Machine shops that turn small sleeves need a six-axis robot arm to load and unload their lathes. People do this work now, over a hot and oily machine, in every shift. One arm on a floor pedestal must reach the lathe, a feed tray and a finished-part tray. It comes with a gripper, and with five air valves and a terminal box that ride on the arm, so that few lines cross its joints.

It works indoors at 5 to 40 °C, in dust and oil mist, and isn't washed down. The user's cabinet holds the amplifiers. When power fails, every axis must hold still. The arm must know its position whenever the cabinet comes back on, also after routine service.

| Need | Target or limit |
|---|---|
| Payload at the tool face, gripper included | 6 kg |
| Reach, first axis to wrist centre | 1,422 mm |
| Static moments from tool and part: roll, bend, twist | 12, 10, 6 N m |
| Travel: swivel, shoulder, elbow | ±170°, −90 to +155°, −160 to +85° |
| Travel: roll, bend, twist | ±180°, ±135°, ±360° |
| Speeds, in the same order | 220, 200, 220, 410, 410, 610 °/s |
| Repeatability | ±0.1 mm |
| Sleeves | 46 mm outside, up to 60 mm long, 1 kg |
| Forearm, thin way, over 300 mm behind the wrist, with the hoses fixed to it | 180 mm at most, for the lathe's door |
| Mass with pedestal top plate and tooling | 210 kg at most |
| Pedestal top plate, to be welded to the user's column | 450 mm square at most |
| Foot | four M16 on a 260 mm square |
| Tool face | ISO 9409-1-40-4-M6 |
| Supply | 200 V three-phase, 24 V, air at 6 bar |
| Yearly volume | 1,500 |

## Design

**What the reach costs at the shoulder**

I split the reach into a 150 mm forward offset, a 614 mm lower arm and a forearm 640 mm long, set 155 mm above the elbow axis: 150 + 614 + √(640² + 155²) = 1,422 mm.

The worst static case is the arm stretched out level. With estimated link masses, the shoulder holds 9.81 × (17×0.30 + 16.5×0.65 + 1.3×0.70 + 8.7×1.05 + 1.8×1.30 + 6×1.44) = about 360 N m. The payload sits 0.17 m beyond the wrist, where 6 kg makes the 10 N m that the brief allows.

The swivel lifts no weight and works only against inertia. At about 50 kg m², its 900 N m peak gives 18 rad/s², so it reaches 220°/s in about 0.2 s.

**Four choices that fix the layout**

| Choice | Taken | Alternative | Why it loses |
|---|---|---|---|
| Lower arm | one beam, on one side | a fork | the shoulder motor reaches 19 + 184 = 203 mm to the other side, and a second leg would have to pass outside it |
| Main reducers | cycloidal, 121 to 1 | planetary | 3 arcmin of play is 1.2 mm at full reach |
| Links beyond the shoulder | aluminium | grey iron | about 20 kg of castings would grow 2.7 times and add some 190 N m; 550 N m passes the reducer's 412 |
| Bend and twist motors | across the forearm, one behind the other | back to back at one place | 2×80 motor + 2×22 shaft + 2×3.5 cover = 211 mm, over the 180 allowed |

**Six drives against their loads**

| Axis | Static load, N m | Rated / peak, N m | Motor speed at full axis speed |
|---|---|---|---|
| Swivel | inertia only | 290 / 900 | 4,437 of 4,500 rpm |
| Shoulder | 360 | 412 / 1,029 | 4,033 of 4,500 |
| Elbow | 105 | 245 / 612 | 4,437 of 4,500 |
| Roll | 13 with the wrist itself | 19 / 43 | 5,467 of 6,000 |
| Bend | 11 with the wrist itself | 18 / 43 | 5,467 of 6,000 |
| Twist | 6 | 7 / 23 | about 5,150 of 6,000, with the bend's share |

The three main reducers have their own main bearings, so each joint is one bought unit between two castings. The wrist uses strain-wave cup sets: 80 to 1 for roll and bend, 50 to 1 for twist. Belts and mitre gears lie on the motor side, so their play is divided by the ratio. Bending turns the flange by a fiftieth of the bend angle, which the controller cancels.

Each cup is clamped on a friction shim. In the twist, 6 screws × 3.4 kN × 0.4 × 8.5 mm hold about 70 N m against a peak of 23.

**A hollow beam for a one-sided arm**

With the forearm stretched forward, a hard swivel start twists the upright lower arm with about 600 N m. Its middle is therefore a closed box with an 8 mm web and back. With a midline of 98 × 42 mm, J = 4×(98×42)² / (2×98/8 + 2×42/10) = about 2 million mm⁴, more than ten times that of an open channel.

The elbow's torque runs from the casing through a web and a bracket to the reducer's ring. I estimate up to 83 MPa in the notches at 612 N m, which is still to be tested. Sand-cast A356-T6 endures only about 60 MPa under reversed load, so the fatigue life over the working cycle must be worked out before release, and the web and bracket thickened if it falls short.

**Leads that cross turning joints**

Two 20 mm sleeves carry the leads and air from the base to the elbow. In the base they roll in a loop round a fixed column, with a bend radius of 60 mm. That column has a 10 mm wall; a stop that tilts it with 1,300 N m puts about 11 MPa into it (1,300,000 / 116,000 mm³), and about three times that at the edge of the grease tube's hole.

Four 4 mm leads go on to the bend and twist motors. In the elbow's nose they lie in a coil 660 mm long, which winds from about two turns to three over the roll's travel. A 60 mm drum keeps the coil's radius at eight lead diameters or more.

**Ends of travel**

At the swivel's peak torque its stop takes 900 / 0.182 = 4.9 kN. The steel dog is 16 mm wide and 31.75 mm deep, and bends over 42 mm: 4,900×42 / 1,355 = about 150 MPa. In a full-speed overrun it is meant to bend and be renewed. Shoulder and elbow have polyurethane pads, which hold the drive's rated torque and a slow overrun, not a full-speed crash. A runaway arm could strike someone, so both joints need stops that catch it at full speed with 6 kg. That need is missed: the stops' strength and weight are to be worked out.

**Gripping the sleeve**

Three fingers close at half stroke on 46 mm. With 190 N a jaw and a friction of 0.15 they hold 3×190×0.15 = 85 N, against 10 N of weight. Tool and sleeve load the twist with 9.81 × (0.7×0.05 + 0.8×0.13 + 0.6×0.18 + 1×0.20) = about 4.4 N m.

**How the pieces are made at 1,500 a year**

| Pieces | Material | Process and what it asks |
|---|---|---|
| Base, turntable | cast iron | sand cast with cores, then milled; mass does no harm here |
| Lower arm, elbow housing, forearm, wrist body | aluminium A356, T6 | sand cast, since cores make the hollows; draft, and milled seats; the wrist body is cast solid and bored |
| Arm cover, side covers, rear cap | aluminium A356 | gravity die cast; open shells without undercuts |
| Shafts, tool flange, bend housing, cross sleeve | steel C45 | turned; the two fast input shafts hardened and ground at their seals |
| Nose ring, wrist nose and ring, twist carrier, bend cap, roll motor adapter | aluminium 6061-T6 | turned, drilled |
| Tray cover, hood, nose cover, panel, zero marks | steel DC01 | laser cut, some folded or rolled |
| Top plate, swivel dog | mild steel S235 | plasma cut, drilled or tapped |
| Tool adapter; fingers | aluminium 6061-T6; steel C45 | milled |
| Loop shelf, coil drum | acetal | milled; turned |

Motors, reducers, bearings, seals, belts, connectors, valves and the gripper are bought. Every motor has a power-off brake and an absolute encoder. A small battery board feeds the encoders while the cabinet is off. The pack is changed with the cabinet on, so that the encoders stay fed. This is done within the arm's sweep, and the cabinet's main switch would cut the encoders too. A four-pole switch that takes a padlock must therefore come with the arm, to be fitted in the cabinet: three poles cut the motors' 200 V and the fourth the brakes' 24 V. The manual must have it locked off before the battery's cover is opened. Board and pack come out on a cover of their own while the main sockets stay plugged.

**Order of assembly and access**

1. Fit the first two reducers to the turntable and lay the harness loop into the base, then screw the base to the swivel reducer from below.
2. Set the foot on its plate, fit the swivel motor, hang the lower arm and fit the shoulder motor.
3. Build the elbow with its reducer and roll shaft, turning the shaft as it goes in to wind the coil. Hang the elbow, then fit its motor.
4. Build the wrist, slide it into the fork and close it from both sides. Fit the belt motors and screw the forearm on.
5. Lead the harness up the arm, grease, set the zeros, close the covers and add the tooling.

Belts are tensioned by sliding their motors on slotted plates. Motor 3's leads and the wrist's leads have couplers in the elbow, so they can be renewed without the main harness.

**Check against the brief**

| Target | Verdict |
|---|---|
| Payload 6 kg | met at rest: 360 of 412 N m at the shoulder, on estimated masses; the mean load over a working cycle is to be tested |
| Reach | met: 1,422 mm |
| Wrist moments | met: rated 19, 18 and 7 N m against 13, 11 and 6 |
| Travel | met on the bare arm, except that the swivel's stops are open (below); missed with this gripper: its hoses allow the twist only ±180°, and at full bend its fingers can meet the forearm; the hoses' slack over the full roll is to be tested. The gripper must sit in line with the twist axis, not square to it, and take its air through a two-way rotary union; clearances, wrist moments and room at the chuck are to be worked out |
| Speeds | met; swivel and elbow motors have 1.4% in hand |
| Repeatability | to be tested |
| Sleeves | met at rest: 85 N of hold, 4.4 N m at the twist; hard stops to be tested |
| Forearm thickness | met: 82 + 77.5 = 160 mm over covers and hose ties |
| Mass | met: a sum of the pieces gives about 187 of the 210 kg allowed, over my budget of 173; to be weighed |
| Top plate | met: 400 mm square, of 450 allowed |
| Foot, tool face | met: four M16 on a 260 mm square; four M6 on a 40 mm circle, 50 mm pilot |
| Supply | met: 200 V motors, 24 V brakes and valves, 6 bar gripper |
| Holding still, keeping position | to be tested: every motor has a brake, and the battery board feeds the encoders |
| Environment | seals at every joint; heat and oil mist to be tested |
| 1,500 a year | not shown yet: the processes suit about 6 arms a working day, but machining and assembly hours are to be worked out |

Still open:
- The three wrist axes have no mechanical stops. A roll overrun would tear the coiled leads, and a bend overrun would drive the tool into the forearm, so both need stops.
- The swivel's pads are met only 0.5° beyond its range. That is 1.6 mm at the pads, and their block is left as cast, which can vary as much. Its flanks must be milled or set back.

The trade-offs I accept:
- The swivel reducer's screws are reached from under the foot, so the robot must come off its pedestal to change it.
- The forearm's neck screws have 50 mm of room over their heads, and need a torque wrench with a short bit.

I haven't yet put the new stops, the swivel block's new flanks, the gripper's new mounting or the padlocked switch into the model that follows. The arm isn't released until these and the elbow housing's fatigue life are settled.

design.py (build123d, millimetres) builds the pieces and their assembly, and ends with product, the parts list, where each made piece names the folder of its shop programs. Its other words: bodies: what moves as one, the first standing still; joins: how the copies of a body hold; joints: a tree, each at 0 in the pose drawn; stops: copies that meet at the end of a range; couples: gears, screws, belts and cables; cables: drawn only; order: each copy with the way it comes from, and how far; show: about six seconds of the product at work; stands: false if it is held, hung or bolted down; mounted: what a wall, door or bench holds; yearly: how many are made in a year; spec: the ratings, loads, sizes and flows of such a product; drives: what moves each axis; tools: tool points with their payload; unit: two parts of one bought reducer or screw. Part 1 of 6:

FILE: design.py
"""Six-axis handling robot, 6 kg at 1422 mm, with its elbow equipment and gripper."""
import math
from collections import namedtuple
from functools import cache

from build123d import *


# ---------------------------------------------------------------- ways of stating sizes

AXES = {"+x": (1, 0, 0), "-x": (-1, 0, 0), "+y": (0, 1, 0), "-y": (0, -1, 0), "+z": (0, 0, 1), "-z": (0, 0, -1)}
PITCH = {3: 0.5, 4: 0.7, 5: 0.8, 6: 1, 8: 1.25, 10: 1.5, 12: 1.75, 16: 2}  # ISO 261 coarse
CLEAR = {3: 3.4, 4: 4.5, 5: 5.5, 6: 6.6, 8: 9, 10: 11, 12: 13.5, 16: 18}  # ISO 273
HEAD = {3: (5.5, 2.5), 4: (7, 3), 5: (8.5, 4), 6: (10, 5), 8: (13, 6), 10: (16, 8), 12: (18, 10), 16: (24, 14)}  # ISO 4762: head, key
DOWEL, DOWEL_LENGTH = 6, 14  # ISO 2338 m6, in H7 holes
# Beside a pilot or a round dowel, the pin that only clocks the joint is a diamond pin. Its lands (as DIN 6321 C) lie across the line between the two,
# whose distance may then be off by 0.09 at a carrier, and 0.045 at the forearm's neck and the tool flange
DIAMOND_LANDS, DIAMOND_FLANK = {6: 1, 10: 2.5}, 30
LEAD_IN = 0.5  # chamfer of seats, spigots and shaft ends
EDGE_BREAK = 0.4  # on the base plate, and round the milled faces of links and covers
TAPER, TAPER_LENGTH = 14, 2.4  # the lead-in for an O-ring

# kind: "drill", "through", "ream", "blind ream", "tap", "tap through", "spot" (a flat counterbore), "bore" (H7), "seat" (a bore with its lead-in) or "cone"
Holes = namedtuple("Holes", "places d depth kind")
# a turned piece from z = start: (diameter, up to z) for each step, outside and inside
Steps = namedtuple("Steps", "start outside inside edge", defaults=((), LEAD_IN))


def facing(way, at, u=0, v=0):
    """A place on the face that looks along way; u and v are the other two coordinates in x, y, z order."""
    origin = {"x": (at, u, v), "y": (u, at, v), "z": (u, v, at)}[way[1]]
    return Plane(origin, x_dir=(0, 1, 0) if way[1] == "x" else (1, 0, 0), z_dir=AXES[way]).location


def square_to(point, way, side):
    """A place whose z points along way, and whose x leans to side."""
    return Plane(point, x_dir=Vector(way).cross(Vector(side)).cross(Vector(way)), z_dir=way).location


def spots(way, at, points=((0, 0),)):
    return [facing(way, at, u, v) for u, v in points]


def polar(r, angle, about=(0, 0)):
    return about[0] + r * math.cos(math.radians(angle)), about[1] + r * math.sin(math.radians(angle))


def circle(pcd, count, first=0, about=(0, 0)):
    return [polar(pcd / 2, first + 360 * k / count, about) for k in range(count)]


def grid(us, vs):
    return [(u, v) for u in us for v in vs]


def beside(angle, r, aside):
    """The point that lies r along a ray, and aside to its left."""
    return polar(aside, angle + 90, polar(r, angle))


def pad_seat(angle, side, r, y, aside):
    """The place of a stop pad that faces a ray in x and z from its left (1) or right (-1)."""
    return Rot(0, -angle, 0) * Pos(r, y, side * aside) * Rot(90 + 90 * side, 0, 0)


# ---------------------------------------------------------------- skeleton

SHOULDER_X, SHOULDER_Z, ARM_LENGTH, ELBOW_OFFSET, FOREARM_LENGTH, FLANGE_X = 150, 450, 614, 155, 640, 95
SWIVEL, SHOULDER, ELBOW, ROLL, BEND, TWIST = -118, 3.5, 70, -28, -76, 31
SWIVEL_STOP, SHOULDER_STOPS, ELBOW_STOPS = 170.5, (-93, 158), (-163, 88)  # where the buffers are met, just beyond the ranges
STOP_PAD, SWIVEL_BUFFER = (14, 28, 10), (30, 18, 10)  # polyurethane, under 15 MPa at the drives' rated torque
BASE_PLATE, BASE_PLATE_THICK = 400, 31.75  # the top of the pedestal, without its column
FRONT = -90  # the swivel's zero points along -y

# Each link's frame: x forward, y to the robot's left, z up, with all axes at zero
ON_BASE = Pos(0, 0, BASE_PLATE_THICK)
ON_TABLE = ON_BASE * Rot(0, 0, FRONT + SWIVEL)
ON_ARM = ON_TABLE * Pos(SHOULDER_X, 0, SHOULDER_Z) * Rot(0, SHOULDER, 0)
ON_ELBOW = ON_ARM * Pos(0, 0, ARM_LENGTH) * Rot(0, ELBOW, 0)
ON_FOREARM = ON_ELBOW * Pos(FOREARM_LENGTH, 0, ELBOW_OFFSET) * Rot(ROLL, 0, 0)
ON_WRIST = ON_FOREARM * Rot(0, BEND, 0)
ON_FLANGE = ON_WRIST * Rot(TWIST, 0, 0)
ON_TOOL = ON_FLANGE * Pos(FLANGE_X, 0, 0)
AXIS_2, AXIS_3, AXIS_4 = (SHOULDER_X, SHOULDER_Z), (0, ARM_LENGTH), (0, ELBOW_OFFSET)
DRAFT, SPOT_FACE = 2, 2

# ---------------------------------------------------------------- drives of axes 1 to 3: z = 0 is the motor's seat

MOTOR_SQUARE, MOTOR_CORNERS, MOTOR_FLANGE, MOTOR_PILOT, MOTOR_PCD = 130, 165, 12, 110, 145
MOTOR_SHAFT, MOTOR_SHAFT_END, MOTOR_KEY, MOTOR_KEY_Z, MOTOR_KEY_LENGTH = 19, -32, 6, -21, 16  # DIN 6885 key
SHORT_STACK, LONG_STACK = 48, 78  # where the stator ends: 0.45 and 0.85 kW
BRAKE_AT, BRAKE_LENGTH, ENCODER_LENGTH, ENCODER_D = 40, 38, 28, 72
SWIVEL_SEAT, SHOULDER_SEAT, ELBOW_SEAT = 182, 19, -6
Cycloid = namedtuple("Cycloid", "back seat flange face od pilot pcd screw carrier carrier_pcd carrier_screw")
BIG = Cycloid(-24, -46, 22, -90, 159, 134, 147, 6, 118, 90, 10)  # 412 N m frame
SMALL = Cycloid(-24, -46, 20, -87, 133, 113, 123, 5, 94, 70, 8)  # 245 N m frame
CASE_SCREWS, CARRIER_SCREWS, CARRIER_RECESS, CARRIER_WALL = 16, 8, 5, 18
CARRIER_SEAL_D, CARRIER_SEAL_DEPTH = 40, 1.5  # an O-ring keeps the grease in the carrier's bore from its screws
CARRIER_WASHERS, CARRIER_WASHER_THICK = {10: (10.5, 22), 8: (8.4, 18)}, 3  # hardened; at full preload the lower arm bears 160 MPa under them
CARRIER_DOWEL, CARRIER_DOWEL_LENGTH = 10, 24


def case_holes(gear, axis, seat, centre):
    """What the casting that carries a motor and its reducer's case is machined to."""
    up, down = "+" + axis, "-" + axis
    return {"case seat": Holes(spots(down, seat + gear.seat, [centre]), gear.pilot, gear.back - gear.seat + 2, "seat"),
            "motor pilot": Holes(spots(down, seat + gear.back + 2, [centre]), MOTOR_PILOT, -gear.back - 2, "bore"),
            "pilot's mouth": Holes(spots(up, seat, [centre]), MOTOR_PILOT, TAPER_LENGTH, "cone"),
            "case screws": Holes(spots(down, seat + gear.seat, circle(gear.pcd, CASE_SCREWS, 180 / CASE_SCREWS, centre)), gear.screw, 15, "tap"),
            "motor screws": Holes(spots(up, seat, circle(MOTOR_PCD, 4, 45, centre)), 8, 16, "tap")}


def carrier_dowel(gear):
    return Rot(0, 0, 180 / CARRIER_SCREWS) * Pos(gear.carrier_pcd / 2, 0)


def carrier_holes(gear, axis, seat, centre):
    """What the casting on the reducer's carrier is machined to. Grease passes through the reducer between the port here and one beside the motor."""
    face, ring = seat + gear.face, circle(gear.carrier_pcd, CARRIER_SCREWS, 0, centre)
    return {"carrier seat": Holes(spots("+" + axis, face + CARRIER_RECESS, [centre]), gear.carrier, CARRIER_RECESS, "seat"),
            "seal seat": Holes(spots("+" + axis, face, [centre]), CARRIER_SEAL_D, CARRIER_SEAL_DEPTH, "bore"),
            "dowel": Holes([facing("+" + axis, face, *centre) * carrier_dowel(gear)], CARRIER_DOWEL, CARRIER_DOWEL_LENGTH / 2 + 1, "blind ream"),
            "head seats": Holes(spots("-" + axis, face - CARRIER_WALL - 3, [*ring, centre]), CARRIER_WASHERS[gear.carrier_screw][1] + 1, 3, "spot"),
            "grease": Holes(spots("-" + axis, face - CARRIER_WALL, [centre]), 6, CARRIER_WALL - CARRIER_SEAL_DEPTH, "tap through"),
            "carrier screws": Holes(spots("-" + axis, face - CARRIER_WALL, ring), CLEAR[gear.carrier_screw], CARRIER_WALL, "through")}


# ---------------------------------------------------------------- base

FOOT, FOOT_HEIGHT, FOOT_CORNER, FOOT_BOLTS = 300, 18, 18, 260
DRUM_FOOT_R, DRUM_R, DRUM_HEIGHT = 153, 147, 148
RIM_TOP, RIM_R, RIM_ROUND = 146, (137.8, 167), 3  # all under the skirt is faced with the carrier's seat: the skirt, cast within 1.5, runs 4 above it
DRUM_WALL, BASE_FLOOR, COLUMN_R, COLUMN_POCKET_R = 8, 18, 70, 58  # an emergency stop tilts the column with 1300 N m and twists it with 900
DRUM_INNER, COLUMN_TOP = DRUM_R - 3 - DRUM_WALL, SWIVEL_SEAT + BIG.face + CARRIER_RECESS
DRUM_BORE = [(DRUM_INNER - 1, BASE_FLOOR), (DRUM_INNER + 2, DRUM_HEIGHT + 1)]
BOX_HALF, BOX_FACE, BOX_HEIGHT, BOX_RIM = 100, 200, 126, 13  # connector box
PANEL_SCREWS = grid((-93, 0, 93), (7, 119))
# The swivel's steel dog bears the drive's peak (5 kN); in an overrun at full speed it bends at 12 to 25 kN and takes up 500 J, and is renewed.
# The iron block and the roof under it bear 50 kN
DOG_SEAT, DOG_THICK, DOG_HALF, DOG_UNDER, DOG_BAR_HALF, DOG_ROOT, DOG_TOP, DOG_SCREWS = 165, 31.75, 8, 129, 42, 180, 214, grid((-24, 24), (197,))
STOP_BLOCK_R, STOP_BLOCK_TOP, STOP_BLOCK_ASIDE, BUFFER_AT, STOP_ROOF = (139, 199), DRUM_HEIGHT - 0.5, DOG_HALF + SWIVEL_BUFFER[2], (182, 138), 102
ZERO_PAD_HALF, ZERO_SLOT, DATUM_PAD = 22, (5, 4), 68  # at the swivel's zero a key slides into the slots of base and turntable
# Two braided sleeves of bore 19: the leads in each pack into 18. The loop's bend has a radius of 3 sleeves, and of 7.5 times the thickest lead
HARNESS_D, HARNESS_PITCH, LOOP_FLOOR_R, LOOP_R, LOOP_BEND, LOOP_START = 20, 21, 109, 111, 60, 20
LINER_Z, LINER_FROM, LINER_WRAP, LINER_THICK = (23, 134), 163, 240, 0.5  # the greased loop slides on it; above it a second tape goes all round and over the rim
# The loop's upper run hangs in two ties under the turntable, and slides on a shelf in the base wherever the bend never comes.
# Between the bend and the nearer of them it is free for 86 degrees (185 mm) at most
HANGER_ANGLES, HANGER_SEAT, TIE_REACH, TIE_BAND = (110, 134), (24, 3), 8, (4.8, 1.2)
LOOP_SHELF_R, LOOP_SHELF_ANGLES, LOOP_SHELF_SEAT, LOOP_SHELF_THICK, LOOP_SHELF_NOSE = (91, 135), (12, 165), 124, 9.53, 6
LOOP_SHELF_BOSSES, LOOP_SHELF_SCREW_R, LOOP_SHELF_HEADS = [(57, 104), (112, 104), (153, BASE_FLOOR)], 127, (8, 5)  # each boss' angle, and where it begins
LOOP_SHELF_SCREWS = [polar(LOOP_SHELF_SCREW_R, angle) for angle, low in LOOP_SHELF_BOSSES]
LOOP_SHELF_HOLES = {"heads": Holes(spots("+z", LOOP_SHELF_THICK, LOOP_SHELF_SCREWS), *LOOP_SHELF_HEADS, "spot"),
                    "screws": Holes(spots("+z", LOOP_SHELF_THICK - LOOP_SHELF_HEADS[1], LOOP_SHELF_SCREWS), CLEAR[4], LOOP_SHELF_THICK - LOOP_SHELF_HEADS[1], "through")}
CLIP_FOOT, CLIP_THICK, CLIP_WIDTH, CLIP_SEAT = 28, 1.5, 16, BASE_FLOOR + 2
BASE_EARTH, LUG_THICK, LUG_MIDDLE, LUG_LAND, SERRATED_THICK = (0, 98), 1.7, 6.5, (25, 1), 0.7  # each lug lies on a faced land, which is kept bare of paint
GREASE_TUBE_Z = 36
FOOT_POINTS = grid(*[(-FOOT_BOLTS / 2, FOOT_BOLTS / 2)] * 2)
BASE_PLATE_TAPS = Holes(spots("+z", BASE_PLATE_THICK, FOOT_POINTS), 16, BASE_PLATE_THICK, "tap through")
BASE_HOLES = {**carrier_holes(BIG, "z", SWIVEL_SEAT, (0, 0)),
              "washer seats": Holes(spots("+z", FOOT_HEIGHT, FOOT_POINTS), 31, SPOT_FACE, "spot"),
              "foot": Holes(spots("-z", 0, FOOT_POINTS), CLEAR[16], FOOT_HEIGHT, "through"),
              "small dowels": Holes(spots("-z", 0, [(-100, -132), (-132, 100)]), 12, FOOT_HEIGHT, "ream"),
              "large dowels": Holes(spots("-z", 0, [(132, -102), (132, 102)]), 16, FOOT_HEIGHT, "ream"),
              "clip": Holes(spots("-z", 0, [polar(LOOP_FLOOR_R - CLIP_FOOT, LOOP_START)]), 6, CLIP_SEAT, "tap through"),
              "earth": Holes(spots("-z", 0, [BASE_EARTH]), 6, BASE_FLOOR, "tap through"),
              "earth land": Holes(spots("+z", BASE_FLOOR, [polar(LUG_MIDDLE, 90, BASE_EARTH)]), *LUG_LAND, "spot"),
              "shelf seats": Holes(spots("+z", LOOP_SHELF_SEAT + SPOT_FACE, LOOP_SHELF_SCREWS), 17, SPOT_FACE, "spot"),
              "shelf": Holes(spots("+z", LOOP_SHELF_SEAT, LOOP_SHELF_SCREWS), 4, 9, "tap"),
              "tube way": Holes(spots("+y", COLUMN_R, [(0, GREASE_TUBE_Z)]), 14, 12, "through"),
              "panel": Holes(spots("+y", BOX_FACE, PANEL_SCREWS), 4, 10, "tap")}

# ---------------------------------------------------------------- turntable

SKIRT_R, SKIRT_UNDER, TABLE_PARTING, SKIRT_TOP, SWIVEL_BOSS_R = 163, 150, 160, 166, 85
TUB_R, TUB_HALF, TUB_BACK, TUB_TOP, TUB_LOW = 159, 129, -56, 320, 286
WELL_R, WELL_HALF, WELL_FRONT, WELL_FLOOR = 90, 100, 142, 179
PAD_FACE, PAD_X, PAD_TOP = 142, (-54, 84), 268  # pad of the shipping bracket
PAD_POCKET = (-14, 56, 182, 246, 26)  # x, x, z, z, depth
HUMP_Y, HUMP_SIDE = (-185, -108), [(-64, 160), (62, 160), (58, 262, 10), (22, 324, 10), (-61, 254, 4)]
TUNNEL_Y, TUNNEL_SIDE = (-175, -128), [(-82, 170), (48, 170, 10), (48, 250), (75, 262), (40, 316), (20, 306, 8), (-56, 240), (-82, 240)]
TRAY_R, TRAY_TOP, TRAY_FLOOR, TRAY_WALL = 214, 250, 170, 7
TRAY_FRONT, HOOD_X, HOOD_Y, HOOD_TOP, HOOD_FOOT = -62, (-123, -77), (42, 150), 290, 15
TRAY_EDGE = [(TRAY_FRONT, -184, 8), (-155, -162, 8), (-158, -100, 6), (-190, -100, 10), (-TRAY_R - 9, -5, 250), (-194, 88, 10)]
TRAY_SCREWS = [(-72, -156), (-72, -97), (-146, -153), (-148, -115), (-184, -91), (-204, -9), (-185, 78)]
HOOD_SCREWS = grid((-69, -131), (98, 140))
HOOD_END_SCREWS = grid((-72, -128), (200, 228))
HARNESS_HOLE, LOOP_GROOVE, GROOVE_TOP = (-146, -88, -42, 62), (SWIVEL_BOSS_R + 1, 135), TABLE_PARTING - 0.5  # the groove keeps the loop's upper run off the drum
RING_R, RING_FRONT, RING_BACK = 88, 33, -64
MOTOR_POCKET, MOTOR_POCKET_CORNER = 134, 20
BACK_FACE_D, BACK_FACE_WIDTH = MOTOR_CORNERS + 3, 4  # both motors' seats are faced through their pilots
ZERO_BLOCK_TOP, ZERO_BLOCK_Y, STOP_BACK, STOP_TOP = 558, (-24, -6), 59, 398
CHIN, CHIN_ANGLE = (150, 322), 16  # the column's front leans out from here, and is the shoulder's forward stop
EYE_PADS, EYE_PAD = [(14, 113), (14, -113)], 22
LUG_TOP, LEDGE_TOP, LEDGE_PLUG = 186, 183, (-165, 116)
LEDGE_SCREWS, SKIRT_SCREWS, STOP_HOLE = [(-150, 98), (-170, 98)], [(26, 150), (-12, 151)], (-6, 378)
PLUG_SEAT, PLUG_SEAT_D, SKIRT_SEAT, SKIRT_SEAT_D = LEDGE_TOP - SPOT_FACE, 20, SKIRT_TOP - SPOT_FACE, 10  # spot faces under the heads
OUTLET_ANGLE, OUTLET_R = -18, 164  # the swivel's grease leaves here, below the motor's O-ring
SWIVEL_GREASE = [Rot(0, 0, OUTLET_ANGLE) * facing("+x", OUTLET_R, 0, 170)]
TRAY_CLIP_X, TRAY_CLIP_Y = -122, -62
HANGERS = [Rot(0, 0, angle) * facing("-z", GROOVE_TOP + HANGER_SEAT[1], LOOP_R, TIE_REACH) for angle in HANGER_ANGLES]
HANGER_RISE = GROOVE_TOP + HANGER_SEAT[1] - BASE_FLOOR - HARNESS_D / 2 - 2 * LOOP_BEND
# The leads of motors 1 and 2 are clamped on the sill between tray and well, and tied to the column and to the well's rim
SILL, LEAD_CLAMP_X, LEAD_CLAMP, LEAD_CLAMP_SCREWS = 212, -92, (12, 50, 21), (-21, 21)
CLAMPED = {"motor 1": (7, 11), "encoder 1": (5, 3.5), "encoder 2": (5, -3), "motor 2": (8, -11)}  # each lead's diameter and y
BUNDLE_D, BUNDLE_RISE, LEAD_TIES = 13, 11, [facing("-x", 112, -16, 280) * Rot(0, 0, -90), facing("+z", TUB_TOP, 58, 113)]
SHOULDER_GREASE = [facing("+z", SHOULDER_Z + RING_R, SHOULDER_X, 8)]
RING_STEP_ANGLES, RING_STEP_Y, RING_STEP = (112, 141), -50, 2
ZERO_PITCH = 14  # screws of a zero plate
SWIVEL_HOLES = case_holes(BIG, "z", SWIVEL_SEAT, (0, 0))
SWIVEL_HOLES["motor screws"] = Holes(spots("-z", SWIVEL_SEAT - 20, circle(MOTOR_PCD, 4, 45)), 8, 20, "tap through")  # tapped from below
SWIVEL_HOLES["tap ways"] = Holes(spots("-z", SWIVEL_SEAT + BIG.seat, circle(MOTOR_PCD, 4, 45)), 8.5, -BIG.seat - 20, "spot")
SHOULDER_HOLES = {"flange room": Holes(spots("-y", RING_BACK, [AXIS_2]), BIG.od + 3, SHOULDER_SEAT + BIG.seat - RING_BACK, "seat"),
                  **case_holes(BIG, "y", SHOULDER_SEAT, AXIS_2)}
TABLE_HOLES = {"tray": Holes(spots("+z", TRAY_TOP, TRAY_SCREWS), 5, 12, "tap"),
               "hood": Holes(spots("+z", TRAY_TOP, HOOD_SCREWS), 4, 11, "tap"),
               "hood end": Holes(spots("+y", HOOD_Y[1], HOOD_END_SCREWS), 4, 10, "tap"),
               "eyes": Holes(spots("+z", TUB_TOP + 2, EYE_PADS), 8, 16, "tap"),
               "bracket": Holes(spots("+y", PAD_FACE, grid((-32, 70), (190, 242))), 8, 14, "tap"),
               "skirt": Holes(spots("-z", SKIRT_UNDER, SKIRT_SCREWS), 5, SKIRT_TOP - SKIRT_UNDER, "tap through"),
               "skirt seats": Holes(spots("+z", SKIRT_TOP, SKIRT_SCREWS), SKIRT_SEAT_D, SPOT_FACE, "spot"),
               "clip": Holes(spots("-z", GROOVE_TOP, [(TRAY_CLIP_X + CLIP_FOOT, TRAY_CLIP_Y)]), 6, TRAY_FLOOR - GROOVE_TOP, "tap through"),
               "hanger seats": Holes([place * Pos(0, TIE_REACH / 2 - 1, HANGER_SEAT[1]) for place in HANGERS], *HANGER_SEAT, "spot"),
               "hanger": Holes(HANGERS[:1], 4, 8, "tap"),
               "tray hanger": Holes(HANGERS[1:], 4, TRAY_FLOOR - GROOVE_TOP - HANGER_SEAT[1], "tap through"),
               "lead clamp": Holes(spots("+z", SILL, grid((LEAD_CLAMP_X,), LEAD_CLAMP_SCREWS)), 4, 11, "tap"),
               "lead ties": Holes(LEAD_TIES, 4, 8, "tap"),
               "plug seat": Holes(spots("+z", LEDGE_TOP, [LEDGE_PLUG]), PLUG_SEAT_D, SPOT_FACE, "spot"),
               "ledge": Holes(spots("-z", TABLE_PARTING, [LEDGE_PLUG]), 12, LEDGE_TOP - TABLE_PARTING, "tap through"),
               "zero": Holes(spots("+z", ZERO_BLOCK_TOP, grid((SHOULDER_X - ZERO_PITCH, SHOULDER_X + ZERO_PITCH), (-15,))), 3, 8, "tap"),
               "ledge screws": Holes(spots("+z", LEDGE_TOP, LEDGE_SCREWS), 4, 10, "tap"),
               "zero block": Holes(spots("+y", ZERO_BLOCK_Y[1], [(SHOULDER_X, ZERO_BLOCK_TOP - 9)]), 5, 9, "tap"),
               "rear stop": Holes(spots("-x", STOP_BACK, [STOP_HOLE]), 8, 12, "tap"),
               "dog": Holes(spots("+x", DOG_SEAT, DOG_SCREWS), 12, 21, "tap"),
               "swivel grease ways": Holes(SWIVEL_GREASE, 10.2, 111, "drill"),
               "swivel grease": Holes(SWIVEL_GREASE, 12, 17, "tap"),
               "far bracket": Holes(spots("-y", HUMP_Y[0], grid((-40, 30), (190, 230))), 8, TUNNEL_Y[0] - HUMP_Y[0], "tap through"),
               "grease": Holes(SHOULDER_GREASE, 6, 10, "tap"),
               "grease ways": Holes(SHOULDER_GREASE, 5, 40, "drill")}

# ---------------------------------------------------------------- lower arm

ARM_HALF, ARM_INNER, ARM_OUTER, ARM_RIM = 56, -106, -150, 12
WEB_INNER, WEB_OUTER = -120, -128
ARM_BACK, ARM_WALL, HOLLOW_HALF, MOUTH_HALF, BACK_Z, BACK_RAMP = -170, 8, 44, 34, (84, 546), 44  # behind the web it is a closed box, cored from both ends
HUB_R, HUB_FLAT, HEAD_R, EAR_R, EAR_AT = 87, 84, 64, 11, 67
HEAD_EARS, HUB_EARS = circle(2 * EAR_AT, 4, 0, AXIS_3)[:3], circle(2 * HUB_R, 2)
HUB_FACE, HEAD_FACE = SHOULDER_SEAT + BIG.face + CARRIER_RECESS, ELBOW_SEAT + SMALL.face + CARRIER_RECESS
ARM_BAYS = [(100, 212), (224, 320), (332, 535)]  # pockets between the cross ribs
WEB_HOLES, WEB_HOLE_D, WEB_PADS, SADDLE_Z = (281, 409), 26, (194, 358), (180, 392)
DIMPLES, DIMPLE, DIMPLE_FLOOR = grid((-32, 32), (279, 436)), (16, 64), -130
ARM_EARTH = (-29, 340)
HORN_HALF, HORN_TIP, HORN_Z = 17, -28, (108, 146)
SHELF_R, SHELF_ANGLES = (91, 102), (76, 116)
SHOULDER_PADS = [Pos(SHOULDER_X, 0, SHOULDER_Z) * pad_seat(end - stop, side, sum(SHELF_R) / 2 + 1, -45, STOP_PAD[2] - 1.4)  # square to the sector's ends
                 for end, stop, side in zip(SHELF_ANGLES[::-1], SHOULDER_STOPS, (1, -1))]
ARM_COVER_Z, ARM_COVER_HALF, ARM_COVER_RISE, COVER_WALL = (92, 470), 46, 28, 3.5
ARM_COVER_SCREWS = grid((-38, 38), (140, 280, 420))
HUB_HOLES = carrier_holes(BIG, "y", SHOULDER_SEAT, (0, 0))
HEAD_HOLES = carrier_holes(SMALL, "y", ELBOW_SEAT, AXIS_3)
ARM_LUGS, ARM_LUG_HALF, ARM_LUG_R = (217, 287), 9, 108  # the elbow's dog meets them
ARM_ZERO, HORN_ZERO = polar(94, ARM_LUGS[0], AXIS_3), 130
SADDLE_SCREWS = grid((-CLIP_FOOT, CLIP_FOOT), SADDLE_Z)
ARM_HOLES = {"web": Holes(spots("+y", WEB_INNER + 2, grid((0,), WEB_HOLES)), WEB_HOLE_D, 11, "spot"),
             "ears": Holes(spots("+y", HEAD_FACE, HEAD_EARS), 6, 10, "tap"),
             "fittings": Holes(spots("+y", WEB_INNER + 4, SADDLE_SCREWS), 6, WEB_INNER + 4 - WEB_OUTER, "tap through"),
             "rims": Holes(spots("+y", ARM_INNER, grid((-46, 46), (218, 326))), 5, 10, "tap"),
             "horn zero": Holes(spots("+y", HORN_TIP, grid((0,), (HORN_ZERO - ZERO_PITCH / 2, HORN_ZERO + ZERO_PITCH / 2))), 3, 8, "tap"),
             "head zero": Holes(spots("+y", HEAD_FACE, circle(ZERO_PITCH, 2, ARM_LUGS[0], ARM_ZERO)), 3, 8, "tap"),
             "saddles": Holes(spots("-y", ARM_BACK, SADDLE_SCREWS), 6, ARM_WALL + 4, "tap through"),
             "earth land": Holes(spots("-y", ARM_BACK, [polar(LUG_MIDDLE, 90, ARM_EARTH)]), *LUG_LAND, "spot"),
             "earth": Holes(spots("-y", ARM_BACK + LUG_LAND[1], [ARM_EARTH]), 6, ARM_WALL + 4 - LUG_LAND[1], "tap through"),
             "cover": Holes(spots("-y", ARM_BACK, ARM_COVER_SCREWS), 5, ARM_WALL + 4, "tap through")}


Cup = namedtuple("Cup", "od width pcd length pitch_d boss boss_high boss_pcd hub hub_rise bore screws")
CUP_17 = Cup(60, 6.5, 54, 21.4, 43.2, 27.2, 3.6, 19, 18.8, 4.6, 8, 12)
CUP_14 = Cup(50, 6, 44, 18.5, 35.6, 23, 3, 17, 14.6, 4, 6, 8)
CUP_BORE, CUP_SCREWS = 11, 6
FRICTION_SHIM = 0.2  # under each cup: its six screws then hold 80 N m in size 17, and 70 in size 14
CIRCLIPS = {8: (7.6, 0.9, 0.8), 6: (5.7, 0.8, 0.7)}  # DIN 471: the groove's diameter and width, and the clip's thickness
SERVO_SQUARE, SERVO_FLANGE, SERVO_PILOT, SERVO_PCD, SERVO_SHAFT, SERVO_SHAFT_LENGTH = 60, 6, 50, 70, 8, 22
SERVO_SHOULDER_D, SERVO_SHOULDER = 10, SERVO_SHAFT_LENGTH - CUP_17.width - CUP_17.hub_rise
SERVO_STATOR, SERVO_BRAKE, SERVO_LENGTH = 38, 60, 80
SERVO_SOCKET, SERVO_PLUG, SERVO_PLUG_Y = 27, (10, 7, 12), 4.5  # a keyed socket for motor and brake, and one for the encoder
FLAT = 0.5  # depth of the flat under a set screw
FIT, PRESS, LIGHT_PRESS = 0.04, 0.017, 0.01  # a spigot's play in its seat; the interference of a large and of a small bearing ring
SLIDE, LIGHT_SLIDE = 0.015, 0.005  # g6 and h5: each ball bearing is pressed into its seat and slides onto its journal, so that no press goes through its balls
CLAMP_GAP = 0.2  # a crossed roller bearing's clamps stand this clear, and so press on rings that are up to 0.1 narrow
RING_FIT = 0.1  # the play of the spigot or collar of an outer clamp, which centres its seal within 0.05
WITNESS = (1.6, 1)  # width and depth of a milled zero mark


def spline_circle(cup, centre=(0, 0)):
    return circle(cup.pcd, cup.screws, 180 / cup.screws, centre)


# ---------------------------------------------------------------- elbow housing

PLATE_HALF, PLATE_BACK, CORNER_BACK, ELBOW_RING_R, ELBOW_RING_BACK = 69, -24, -52, 75, -84
CASING_HALF, CASING_HIGH, CASING_BEVEL, CASING_BACK, CASING_FRONT = 77, 70, (32, 24), -10, 92
CASING_WALL, CASING_RIDGE = 6, 1.2
NOSE_R, NOSE_END = 68, 218
BULKHEAD, ROLL_SPLINE_SEAT, CHAMBER, CHAMBER_R = 49, 52, (94, 196), NOSE_R - 7
WINDOW_X, WINDOW_HALF = (110, 182), 42  # under the nose cover
NOSE_COVER_X, NOSE_COVER_WRAP, NOSE_SCREW_X, NOSE_SCREW_ANGLE = (106, 188), 178, (116, 178), 62
DECK = 233  # top of the bosses under the equipment plate
DECK_SCREWS = grid((20, 158), (-20, 20))
CAP_SHOULDER, CAP_END, CAP_BOSS_R, CAP_SCREW_SEAT = -34, -62, 50, -18
CAP_SCREWS = [(67, 172), (-67, 172), (30, 95), (-30, 95)]
SIDE_PLUG, SIDE_PLUG_R = (56, 174), 18
HARNESS_ENTRIES, ENTRY_D = [(36, 116), (36, 149)], HARNESS_D + 6  # where the lower arm never passes
CABLE_WAY_R, CABLE_WAY_ANGLES, CABLE_WAY_D = 51, (-30, 30), 19  # to motor 3 and to the wrist; a coupler passes beside a lead
CABLE_WAYS = [polar(CABLE_WAY_R, angle, AXIS_4) for angle in CABLE_WAY_ANGLES]
# Leads in a bush, each (diameter, u, v): motor 3's two, and the wrist's four. Their holes are LEAD_GRIP smaller
WRIST_LEAD, LEAD_GRIP, LEAD_PAIR = 4, 0.3, [(7, -3, 0), (5, 4, 0)]
WRIST_LEADS = [(WRIST_LEAD, *polar(4, angle)) for angle in (180, 90, 270, 0)]
# The wrist's leads lie side by side in a coil from a clip on the nose's roof to one on a drum on the roll shaft. Over the roll's range it goes from
# 2 turns of radius 54 to 3 of radius 33, and the drum keeps it from bending tighter than 8 leads
COIL_LENGTH, COIL_TURNS, COIL_X, COIL_ROOF, COIL_CLIP, COIL_CLIP_FOOT = 660, 2.5, (128, 177), 60, (1, 8), 13
COIL_LINER_X, COIL_LINER_ANGLES = (118, 188), (102, 222)
COUPLER_D, COUPLER_LENGTH, COUPLER_RISE, COUPLER_X, COUPLER_FOOT = 13, 36, 18, (14, -2), 10
POINTER_AT, POINTER_FACE = (180, 165), 72
ELBOW_MARKED, ELBOW_LUG_R, ELBOW_LUG_Y = 80, 103, (-80, -64)  # the elbow's pointer stands on the lower arm's tick at this angle
ELBOW_LUG = ARM_LUGS[0] + ELBOW_MARKED
ELBOW_ZERO = polar(89, ELBOW_LUG)
ELBOW_DOG_R, ELBOW_DOG_Y, ELBOW_DOG_ASIDE = (82, 110), (-50, ARM_INNER + 3), ARM_LUG_HALF + STOP_PAD[2]
# The dog's bracket carries the casing's side wall down to the ring over the web's whole length, and ends in a radius behind and in front
BRACKET_BACK, BRACKET_FRONT = [(-42, 55), (-7, 79, 10), (-7, 100)], [(64, 100), (84, 88, 10)]
BOSS_FLARE = (20, 10, 12)  # over the web a cap screw's boss flares into the bulkhead: from this x, to this radius, with this fillet
ELBOW_DOG_FLANKS = [(lug + stop, side) for lug, stop, side in zip(ARM_LUGS, ELBOW_STOPS, (-1, 1))]
ROLL_BEARING, ROLL_ROLLERS = (50, 80, 13), (64.3, 4.9)  # crossed rollers: their circle and diameter
TAIL_BEARING, TAIL_BEARING_END = (25, 37, 7), 92  # its seat is bored from the nose, in one holding with the roll bearing's
ROLL_BEARING_AT = 202
ROLL_BEARING_END = ROLL_BEARING_AT + ROLL_BEARING[2]
ROLL_ADAPTER_PCD, NOSE_RING_PCD, ROLL_CLAMP_PCD, NECK_PCD = 72, 104, 42, 71
ELBOW_HOLES = {"flange room": Holes(spots("-y", ELBOW_RING_BACK), SMALL.od + 2, ELBOW_SEAT + SMALL.seat - ELBOW_RING_BACK, "seat"),
               **case_holes(SMALL, "y", ELBOW_SEAT, (0, 0))}
NOSE_SCREWS = [Pos(x, *AXIS_4) * Rot(180 + side * NOSE_SCREW_ANGLE, 0, 0) * Pos(0, 0, NOSE_R) for x in NOSE_SCREW_X for side in (-1, 1)]
ELBOW_GREASE = [facing("-x", -PLATE_HALF, -15, -36), facing("-z", -PLATE_HALF, 36, -15)]
ROLL_GREASE = spots("-y", -CASING_HALF, [(69, ELBOW_OFFSET)])
CASING_HOLES = {"spline seat": Holes(spots("-x", BULKHEAD, [AXIS_4]), CUP_17.od, ROLL_SPLINE_SEAT - BULKHEAD, "seat"),
                "cup room": Holes(spots("-x", ROLL_SPLINE_SEAT, [AXIS_4]), 46, 23, "seat"),
                "seal seat": Holes(spots("-x", 75, [AXIS_4]), 40, 7, "seat"),
                "spline screws": Holes(spots("-x", ROLL_SPLINE_SEAT, spline_circle(CUP_17, AXIS_4)), 3, 7, "tap"),
                "adapter": Holes(spots("-x", BULKHEAD, circle(ROLL_ADAPTER_PCD, 4, 0, AXIS_4)), 4, 13, "tap"),
                "cable ways": Holes(spots("-x", BULKHEAD, CABLE_WAYS), CABLE_WAY_D, 47, "through"),
                "cap": Holes(spots("-x", CASING_BACK, CAP_SCREWS), 5, 11, "tap"),
                "roll bearing": Holes(spots("+x", NOSE_END, [AXIS_4]), ROLL_BEARING[1] - PRESS, NOSE_END - ROLL_BEARING_AT, "seat"),
                "clamp way": Holes(spots("+x", ROLL_BEARING_AT, [AXIS_4]), 72, 8, "seat"),
                "tail lead-in": Holes(spots("+x", CHAMBER[0], [AXIS_4]), TAIL_BEARING[1] + 0.3, CHAMBER[0] - TAIL_BEARING_END, "bore"),
                "tail bearing": Holes(spots("+x", TAIL_BEARING_END, [AXIS_4]), TAIL_BEARING[1] - LIGHT_PRESS, TAIL_BEARING[2], "bore"),
                "shaft way": Holes(spots("+x", TAIL_BEARING_END - TAIL_BEARING[2], [AXIS_4]), 34, 10, "bore"),
                "coil clip": Holes(spots("+z", ELBOW_OFFSET + NOSE_R, [(COIL_X[0] - COIL_CLIP_FOOT, 0)]), 4, NOSE_R - COIL_ROOF, "tap through"),
                "nose ring": Holes(spots("+x", NOSE_END, circle(NOSE_RING_PCD, 8, 22.5, AXIS_4)), 4, 10, "tap"),
                "nose cover": Holes(NOSE_SCREWS, 4, 8, "tap through"),
                "deck": Holes(spots("+z", DECK, DECK_SCREWS), 5, 9, "tap"),
                "harness": Holes(spots("-y", -CASING_HALF, HARNESS_ENTRIES), ENTRY_D, 9, "spot"),
                "roll grease": Holes(ROLL_GREASE, 6, 9, "tap"),
                "roll grease way": Holes(ROLL_GREASE, 5, 55, "drill"),
                "pointer": Holes(spots("+y", POINTER_FACE, circle(ZERO_PITCH, 2, 0, POINTER_AT)), 3, 7, "tap"),
                "zero": Holes(spots("+y", ELBOW_LUG_Y[1], circle(ZERO_PITCH, 2, ELBOW_LUG, ELBOW_ZERO)), 3, 8, "tap"),
                "grease": Holes(ELBOW_GREASE, 6, 9, "tap"),
                "grease ways": Holes(ELBOW_GREASE, 5, 32, "drill")}
CAP_HOLES = {"screws": Holes(spots("-x", CAP_SCREW_SEAT, CAP_SCREWS), CLEAR[5], CASING_BACK - CAP_SCREW_SEAT, "through")}
CAP_NOTCH = 13

# Turned pieces of axis 4: z is the distance from the elbow axis
ROLL_MOTOR_SEAT, ROLL_SHAFT_END, NECK_R = ROLL_SPLINE_SEAT - SERVO_SHAFT_LENGTH, 239, 42
ROLL_ADAPTER = Steps(ROLL_MOTOR_SEAT, [(82, BULKHEAD)], [(SERVO_PILOT, 40), (CUP_17.od, BULKHEAD)])
ROLL_ADAPTER_HOLES = {"screws": Holes(spots("-z", ROLL_MOTOR_SEAT, circle(ROLL_ADAPTER_PCD, 4)), CLEAR[4], BULKHEAD - ROLL_MOTOR_SEAT, "through"),
                      "motor": Holes(spots("-z", ROLL_MOTOR_SEAT, circle(SERVO_PCD, 4, 45)), 4, 10, "tap"),
                      "grease": Holes([Rot(0, 0, 112.5) * facing("+x", 41, 0, 43.5)], 6, 11.5, "tap through")}
ROLL_CUP_FACE = ROLL_SPLINE_SEAT + CUP_17.length + FRICTION_SHIM
ROLL_SHAFT = Steps(ROLL_CUP_FACE - 3, [(CUP_BORE - FIT, ROLL_CUP_FACE), (TAIL_BEARING[0] - SLIDE, TAIL_BEARING_END + 0.5), (28, 120), (34, ROLL_BEARING_AT + CLAMP_GAP), (ROLL_BEARING[0] + PRESS, ROLL_BEARING_END), (58, 229), (2 * NECK_R, ROLL_SHAFT_END)])
ROLL_SLOT_Z, ROLL_SLOT, ROLL_SLOT_EDGE = 175, (32, 16), 1
ROLL_FLAT, ROLL_FLAT_Z = 13.5, (155, 195)
COIL_DRUM_R, DRUM_WINDOW_Z, DRUM_NOSE_R, DRUM_NOSE_AT, DRUM_NOSE_ANGLE = 30, 166, 14, 16.3, -65  # the leads run over the drum's nose into the slot
COIL_DRUM, DRUM_FLAT, DRUM_SCREW = Steps(121, [(2 * COIL_DRUM_R, 195.5)], [(34.2, 195.5)], 1), COIL_DRUM_R - FLAT, [(0, COIL_X[1] + COIL_CLIP_FOOT)]
COIL_DRUM_HOLE = Holes(spots("-y", -DRUM_FLAT, DRUM_SCREW), CLEAR[4], 13, "through")
ROLL_SHAFT_HOLES = {"bore": Holes(spots("+z", ROLL_SHAFT_END), 22, 82, "drill"),
                    "drum": Holes(spots("-y", -17, DRUM_SCREW), 4, 6.5, "tap through"),
                    "cup": Holes(spots("-z", ROLL_CUP_FACE, circle(CUP_17.boss_pcd, CUP_SCREWS)), 3, 8, "tap"),
                    "clamp": Holes(spots("+z", ROLL_SHAFT_END - 7, circle(ROLL_CLAMP_PCD, 8)), CLEAR[3], ROLL_SHAFT_END - 7 - ROLL_BEARING_AT, "through"),
                    "clamp heads": Holes(spots("+z", ROLL_SHAFT_END, circle(ROLL_CLAMP_PCD, 8)), 6.5, 7, "spot"),
                    "dowels": Holes(spots("+z", ROLL_SHAFT_END, circle(NECK_PCD, 2)), DOWEL, 10, "ream"),
                    "forearm": Holes(spots("+z", ROLL_SHAFT_END, circle(NECK_PCD, 8, 22.5)), 5, 10, "tap through")}
ROLL_CLAMP = Steps(ROLL_BEARING_AT - 6, [(58, ROLL_BEARING_AT)], [(34.2, ROLL_BEARING_AT)])
ROLL_CLAMP_HOLES = {"screws": Holes(spots("+z", ROLL_BEARING_AT, circle(ROLL_CLAMP_PCD, 8)), 3, 6, "tap through")}
NOSE_RING = Steps(ROLL_BEARING_END, [(ROLL_BEARING[1] - RING_FIT, NOSE_END + CLAMP_GAP), (118, 228)], [(68, 220), (72, 228)])
NOSE_RING_HOLES = {"heads": Holes(spots("+z", 228, circle(NOSE_RING_PCD, 8, 22.5)), 8, 5, "spot"),
                   "screws": Holes(spots("+z", 223, circle(NOSE_RING_PCD, 8, 22.5)), CLEAR[4], 5, "through")}

# ---------------------------------------------------------------- forearm: its origin is the wrist centre

NECK_START, NECK_FLANGE, NECK_TUBE_R, NECK_RIB = ROLL_SHAFT_END - FOREARM_LENGTH, 11, 30, 14
NECK_WASHER = (5.3, 11, 1.5)  # hardened; at 10 kN a screw the milled seat bears 140 MPa
NECK_SEAT, NECK_SEAT_WIDTH, NECK_SEAT_SPAN, NECK_SEAT_FLOOR = NECK_START + NECK_FLANGE - NECK_WASHER[2], 5, (5.5, 22), 27
FOREARM_R, FOREARM_BACK = 47, -272  # radius of both ends, and the rear one's centre
CHEEK_OUTER, CHEEK_INNER = 50, 39
FORK_ROOT = [(60, -60), (60, 60), (-99, 60), (-99, 42, 12), (-56, 0, 20), (-99, -42, 12), (-99, -60)]
MOTOR_BAY_X, MOTOR_BAY_HALF, FOREARM_BUSH_X = (-292, -108), 32, -308
BELT_PITCH, BELT_WIDTH, PULLEY_TEETH, TWIST_BELT_TEETH, BEND_BELT_TEETH = 3, 6, 24, 121, 171  # HTD 3M
PULLEY_BOSS, PULLEY_WIDTH = 1.5, 9
TWIST_MOTOR_X, BEND_MOTOR_X = [-(teeth - PULLEY_TEETH) * BELT_PITCH / 2 for teeth in (TWIST_BELT_TEETH, BEND_BELT_TEETH)]
BELT_SLACKEN, BELT_TAKE_UP = 6, 1.5  # a motor slides forward until its belt lifts over the pulley's flange, and back to tension it
BEND_PULLEY_AT, TWIST_PULLEY_AT, PULLEY_REACH = 65.5, 49, 11  # each motor's pulley sits at the shaft's shoulder, and the shaft passes right through it
TWIST_LEDGE, TWIST_LEDGE_SIZE, TWIST_LEDGE_X = TWIST_PULLEY_AT - PULLEY_REACH, (73, 83), TWIST_MOTOR_X + (BELT_SLACKEN - BELT_TAKE_UP) / 2
BEND_RAILS, BEND_RAILS_SIZE, BEND_RAILS_X = BEND_PULLEY_AT - PULLEY_REACH, (68, 81), BEND_MOTOR_X + (BELT_SLACKEN - BELT_TAKE_UP) / 2
MOTOR_PLATE, MOTOR_PLATE_THICK, MOTOR_PLATE_SCREWS = (62, 82), 4.76, grid((-11, 15), (-36, 36))
TWIST_COVER_RISE, BEND_COVER_RISE, SIDE_SCREW_SEAT = 16, 32, 4
FRONT_BOSS_R = 5  # inside each side cover, behind the recess of its front screw
TWIST_COVER_SCREWS = [(-306, 0), (46, 0), *grid((-185, -70), (-40, 40))]
BEND_COVER_SCREWS = [(-306, 0), (46, 0), *grid((-170, -70), (-38, 38))]
BEND_HOUSING_PCD, SLEEVE_PCD, BEND_FLANGE_SEAT, SLEEVE_SEAT = 74, 50, 46, 45
SLEEVE_SCREWS = circle(SLEEVE_PCD, 6)  # their heads stand 6 clear of the belt's strands
BEND_ZERO, ZERO_PIN = [(0, 34.5)], 4  # at the bend's zero a pin passes through the cheek into the wrist body

FOREARM_HOLES = {"neck": Holes(spots("-x", NECK_START, circle(NECK_PCD, 8, 22.5)), CLEAR[5], NECK_FLANGE, "through"),
                 "dowels": Holes(spots("-x", NECK_START, circle(NECK_PCD, 2)), DOWEL, 8, "blind ream"),
                 "cable way": Holes(spots("-x", NECK_START), 24, 112, "through"),
                 "bend flange": Holes(spots("-y", -CHEEK_OUTER), 83, CHEEK_OUTER - BEND_FLANGE_SEAT, "seat"),
                 "bend seat": Holes(spots("-y", -BEND_FLANGE_SEAT), 66, BEND_FLANGE_SEAT - CHEEK_INNER, "seat"),
                 "bend housing": Holes(spots("-y", -BEND_FLANGE_SEAT, circle(BEND_HOUSING_PCD, 6, 30)), 3, BEND_FLANGE_SEAT - CHEEK_INNER, "tap through"),
                 "sleeve flange": Holes(spots("+y", CHEEK_OUTER), 60, CHEEK_OUTER - SLEEVE_SEAT, "seat"),
                 "sleeve seat": Holes(spots("+y", SLEEVE_SEAT), 40, SLEEVE_SEAT - CHEEK_INNER, "seat"),
                 "sleeve": Holes(spots("+y", SLEEVE_SEAT, SLEEVE_SCREWS), 3, SLEEVE_SEAT - CHEEK_INNER, "tap through"),
                 "zero": Holes(spots("+y", CHEEK_OUTER, BEND_ZERO), ZERO_PIN, CHEEK_OUTER - CHEEK_INNER, "ream"),
                 "twist plate": Holes(spots("+y", TWIST_LEDGE, [(TWIST_MOTOR_X + u, v) for u, v in MOTOR_PLATE_SCREWS]), 4, 9, "tap"),
                 "bend plate": Holes(spots("-y", -BEND_RAILS, [(BEND_MOTOR_X + u, v) for u, v in MOTOR_PLATE_SCREWS]), 4, 9, "tap"),
                 "twist cover": Holes(spots("+y", CHEEK_OUTER, TWIST_COVER_SCREWS), 3, 7, "tap"),
                 "bend cover": Holes(spots("-y", -CHEEK_OUTER, BEND_COVER_SCREWS), 3, 7, "tap")}

# Turned pieces on the bend axis: z is the distance from the wrist centre
WRIST_HALF, BEND_SPLINE_SEAT = 36, 45  # 3 clear of each cheek as cast
BEND_BEARING, SLEEVE_BEARING, SHAFT_BEARING, PILOT_BEARING = (50, 65, 7), (30, 42, 7), (8, 16, 5), (5, 11, 5)
BEND_SEAL, SLEEVE_SEAL, BEND_SHAFT_SEAL, CROSS_SHAFT_SEAL = (55, 68, 4), (35, 45, 4), (10, 17, 3), (8, 14, 4)
WRIST_BEARING_AT, WRIST_SEAL_AT, SHIELD_AT, BEND_SHAFT_SEAL_AT, CROSS_SHAFT_SEAL_AT = 24.5, WRIST_HALF - BEND_SEAL[2], WRIST_HALF + 0.8, 57, 39.5
WRIST_BEARING_END = WRIST_BEARING_AT + BEND_BEARING[2]
BEARING_SHIM, MITRE_SHIM = 0.5, 0.2  # picked to measure: one takes the end play out of the wrist, the others set the mitre gears' mesh
JOURNAL, SHAFT_SEAT = SHAFT_BEARING[0] - LIGHT_SLIDE, SHAFT_BEARING[1] - LIGHT_PRESS
BEND_CUP_FACE, BEND_SPLINE_TOP, COLLAR_D = BEND_SPLINE_SEAT - CUP_17.length - FRICTION_SHIM, BEND_SPLINE_SEAT + CUP_17.width, 10
PILOT_AT, END_FLOAT = BEND_CUP_FACE - PILOT_BEARING[2] / 2, 0.2  # half of the pilot bearing stands out of the wrist body and centres the cup
BEND_HOUSING = Steps(WRIST_BEARING_AT, [(BEND_BEARING[0] - SLIDE, WRIST_BEARING_END), (BEND_SEAL[0], SHIELD_AT), (66 - FIT, BEND_FLANGE_SEAT), (82, 50)], [(45, BEND_SPLINE_SEAT), (CUP_17.od, 50)], 0.3)
BEND_HOUSING_HOLES = {"screws": Holes(spots("+z", 50, circle(BEND_HOUSING_PCD, 6, 30)), CLEAR[3], 4, "through"),
                      "spline": Holes(spots("+z", BEND_SPLINE_SEAT, spline_circle(CUP_17)), 3, 4.5, "tap")}  # blind: they end short of the seal's journal and its shoulder
CAP_BEARING_AT = BEND_PULLEY_AT - SHAFT_BEARING[2]
BEND_CAP = Steps(50.2, [(64, 55.5), (47, BEND_PULLEY_AT + 1)], [(CUP_17.od, BEND_SPLINE_TOP), (44, 54), (24, BEND_SHAFT_SEAL_AT),
                                                                (BEND_SHAFT_SEAL[1], BEND_SHAFT_SEAL_AT + BEND_SHAFT_SEAL[2]), (SHAFT_SEAT, BEND_PULLEY_AT), (14, BEND_PULLEY_AT + 1)], 0.3)
BEND_CAP_HOLES = {"screws": Holes(spots("+z", 55.5, spline_circle(CUP_17)), CLEAR[3], 4, "through"),
                  "grease": Holes(spots("+z", BEND_PULLEY_AT + 1, [(17.5, 0)]), 6, 12.5, "tap through")}
BEND_SHAFT = Steps(21, [(PILOT_BEARING[0] - SLIDE, PILOT_AT + PILOT_BEARING[2] + END_FLOAT), (6.5, 42.5), (7.98, 56.1), (COLLAR_D, CAP_BEARING_AT), (JOURNAL, BEND_PULLEY_AT + 10)], edge=0.3)
BEND_SHAFT_GROOVE = (CIRCLIPS[8][0], BEND_SPLINE_SEAT - CIRCLIPS[8][1], BEND_SPLINE_SEAT)  # diameter, from z, to z
BEND_SHAFT_FLATS = [(53.4, 8), (BEND_PULLEY_AT + 6, 8)]  # z, diameter there
MITRE_MODULE, MITRE_TEETH, MITRE_FACE, MITRE_BACK, MITRE_BORE, MITRE_HUB, MITRE_SCREW_Z = 1, 20, 4, 20, 6, 16, 16.5
SLEEVE = Steps(21, [(26, WRIST_BEARING_AT), (SLEEVE_BEARING[0] - SLIDE, WRIST_BEARING_END + BEARING_SHIM), (SLEEVE_SEAL[0], SHIELD_AT), (40 - FIT, SLEEVE_SEAT), (58, TWIST_PULLEY_AT)],
               [(SHAFT_SEAT, 26), (12.5, CROSS_SHAFT_SEAL_AT), (CROSS_SHAFT_SEAL[1], 44), (SHAFT_SEAT, TWIST_PULLEY_AT)], 0.3)
SLEEVE_HOLES = {"screws": Holes(spots("+z", TWIST_PULLEY_AT, SLEEVE_SCREWS), CLEAR[3], 4, "through")}
CROSS_SHAFT = Steps(9, [(MITRE_BORE - 0.02, MITRE_BACK + MITRE_SHIM), (COLLAR_D, 21), (JOURNAL, TWIST_PULLEY_AT + 10)], edge=0.3)
CROSS_SHAFT_FLATS = [(MITRE_SCREW_Z, 6), (TWIST_PULLEY_AT + 6, 8)]
FLAT_WIDTH = 4.8
# Both shafts turn in their seals at the motors' speed: the tracks are induction-hardened to this HRC and depth, and plunge-ground to Ra 0.4
TRACK_HRC, TRACK_DEPTH = 55, 1
BEND_SHAFT_TRACK, CROSS_SHAFT_TRACK = [(at - 0.5, at + seal[2]) for at, seal in ((BEND_SHAFT_SEAL_AT, BEND_SHAFT_SEAL), (CROSS_SHAFT_SEAL_AT, CROSS_SHAFT_SEAL))]

# ---------------------------------------------------------------- wrist; in turned pieces z is the distance from its centre

WRIST_R, WRIST_FACE, WRIST_D, WRIST_FLATS, WRIST_PCD = 39, 45.5, 80, 72, 68
TWIST_SPLINE_SEAT, CARRIER_SEAT, CARRIER_TOP, CARRIER_PCD = 48.5, 32, 35.5, 34
TWIST_HUB_AT = TWIST_SPLINE_SEAT - CUP_14.width - CUP_14.hub_rise
FLANGE_BEARING, FLANGE_ROLLERS, FLANGE_BEARING_AT = (30, 55, 10), (42.1, 3.8), 71
TWIST_CUP_FACE, FLANGE_BEARING_END, NOSE_FACE, CARRIER_ROOM = TWIST_SPLINE_SEAT + CUP_14.length, FLANGE_BEARING_AT + FLANGE_BEARING[2], 77, 36
GEAR_ROOM_FLOOR, DATUM_BORE, DATUM_PLUG = -12.5, 8, 4  # the datum is bored with the large bearing's seat, and the small one's is set from it within 0.01
# Two plugs for each chamber, one to fill it and one to let the air out: the mitre gears', and the bend's, whose other plug is in its cap
GEAR_GREASE, BEND_GREASE = [facing(way, side * WRIST_R, 0, 8) for way, side in (("-z", -1), ("+z", 1))], spots("-z", -WRIST_R, [(0, -16)])
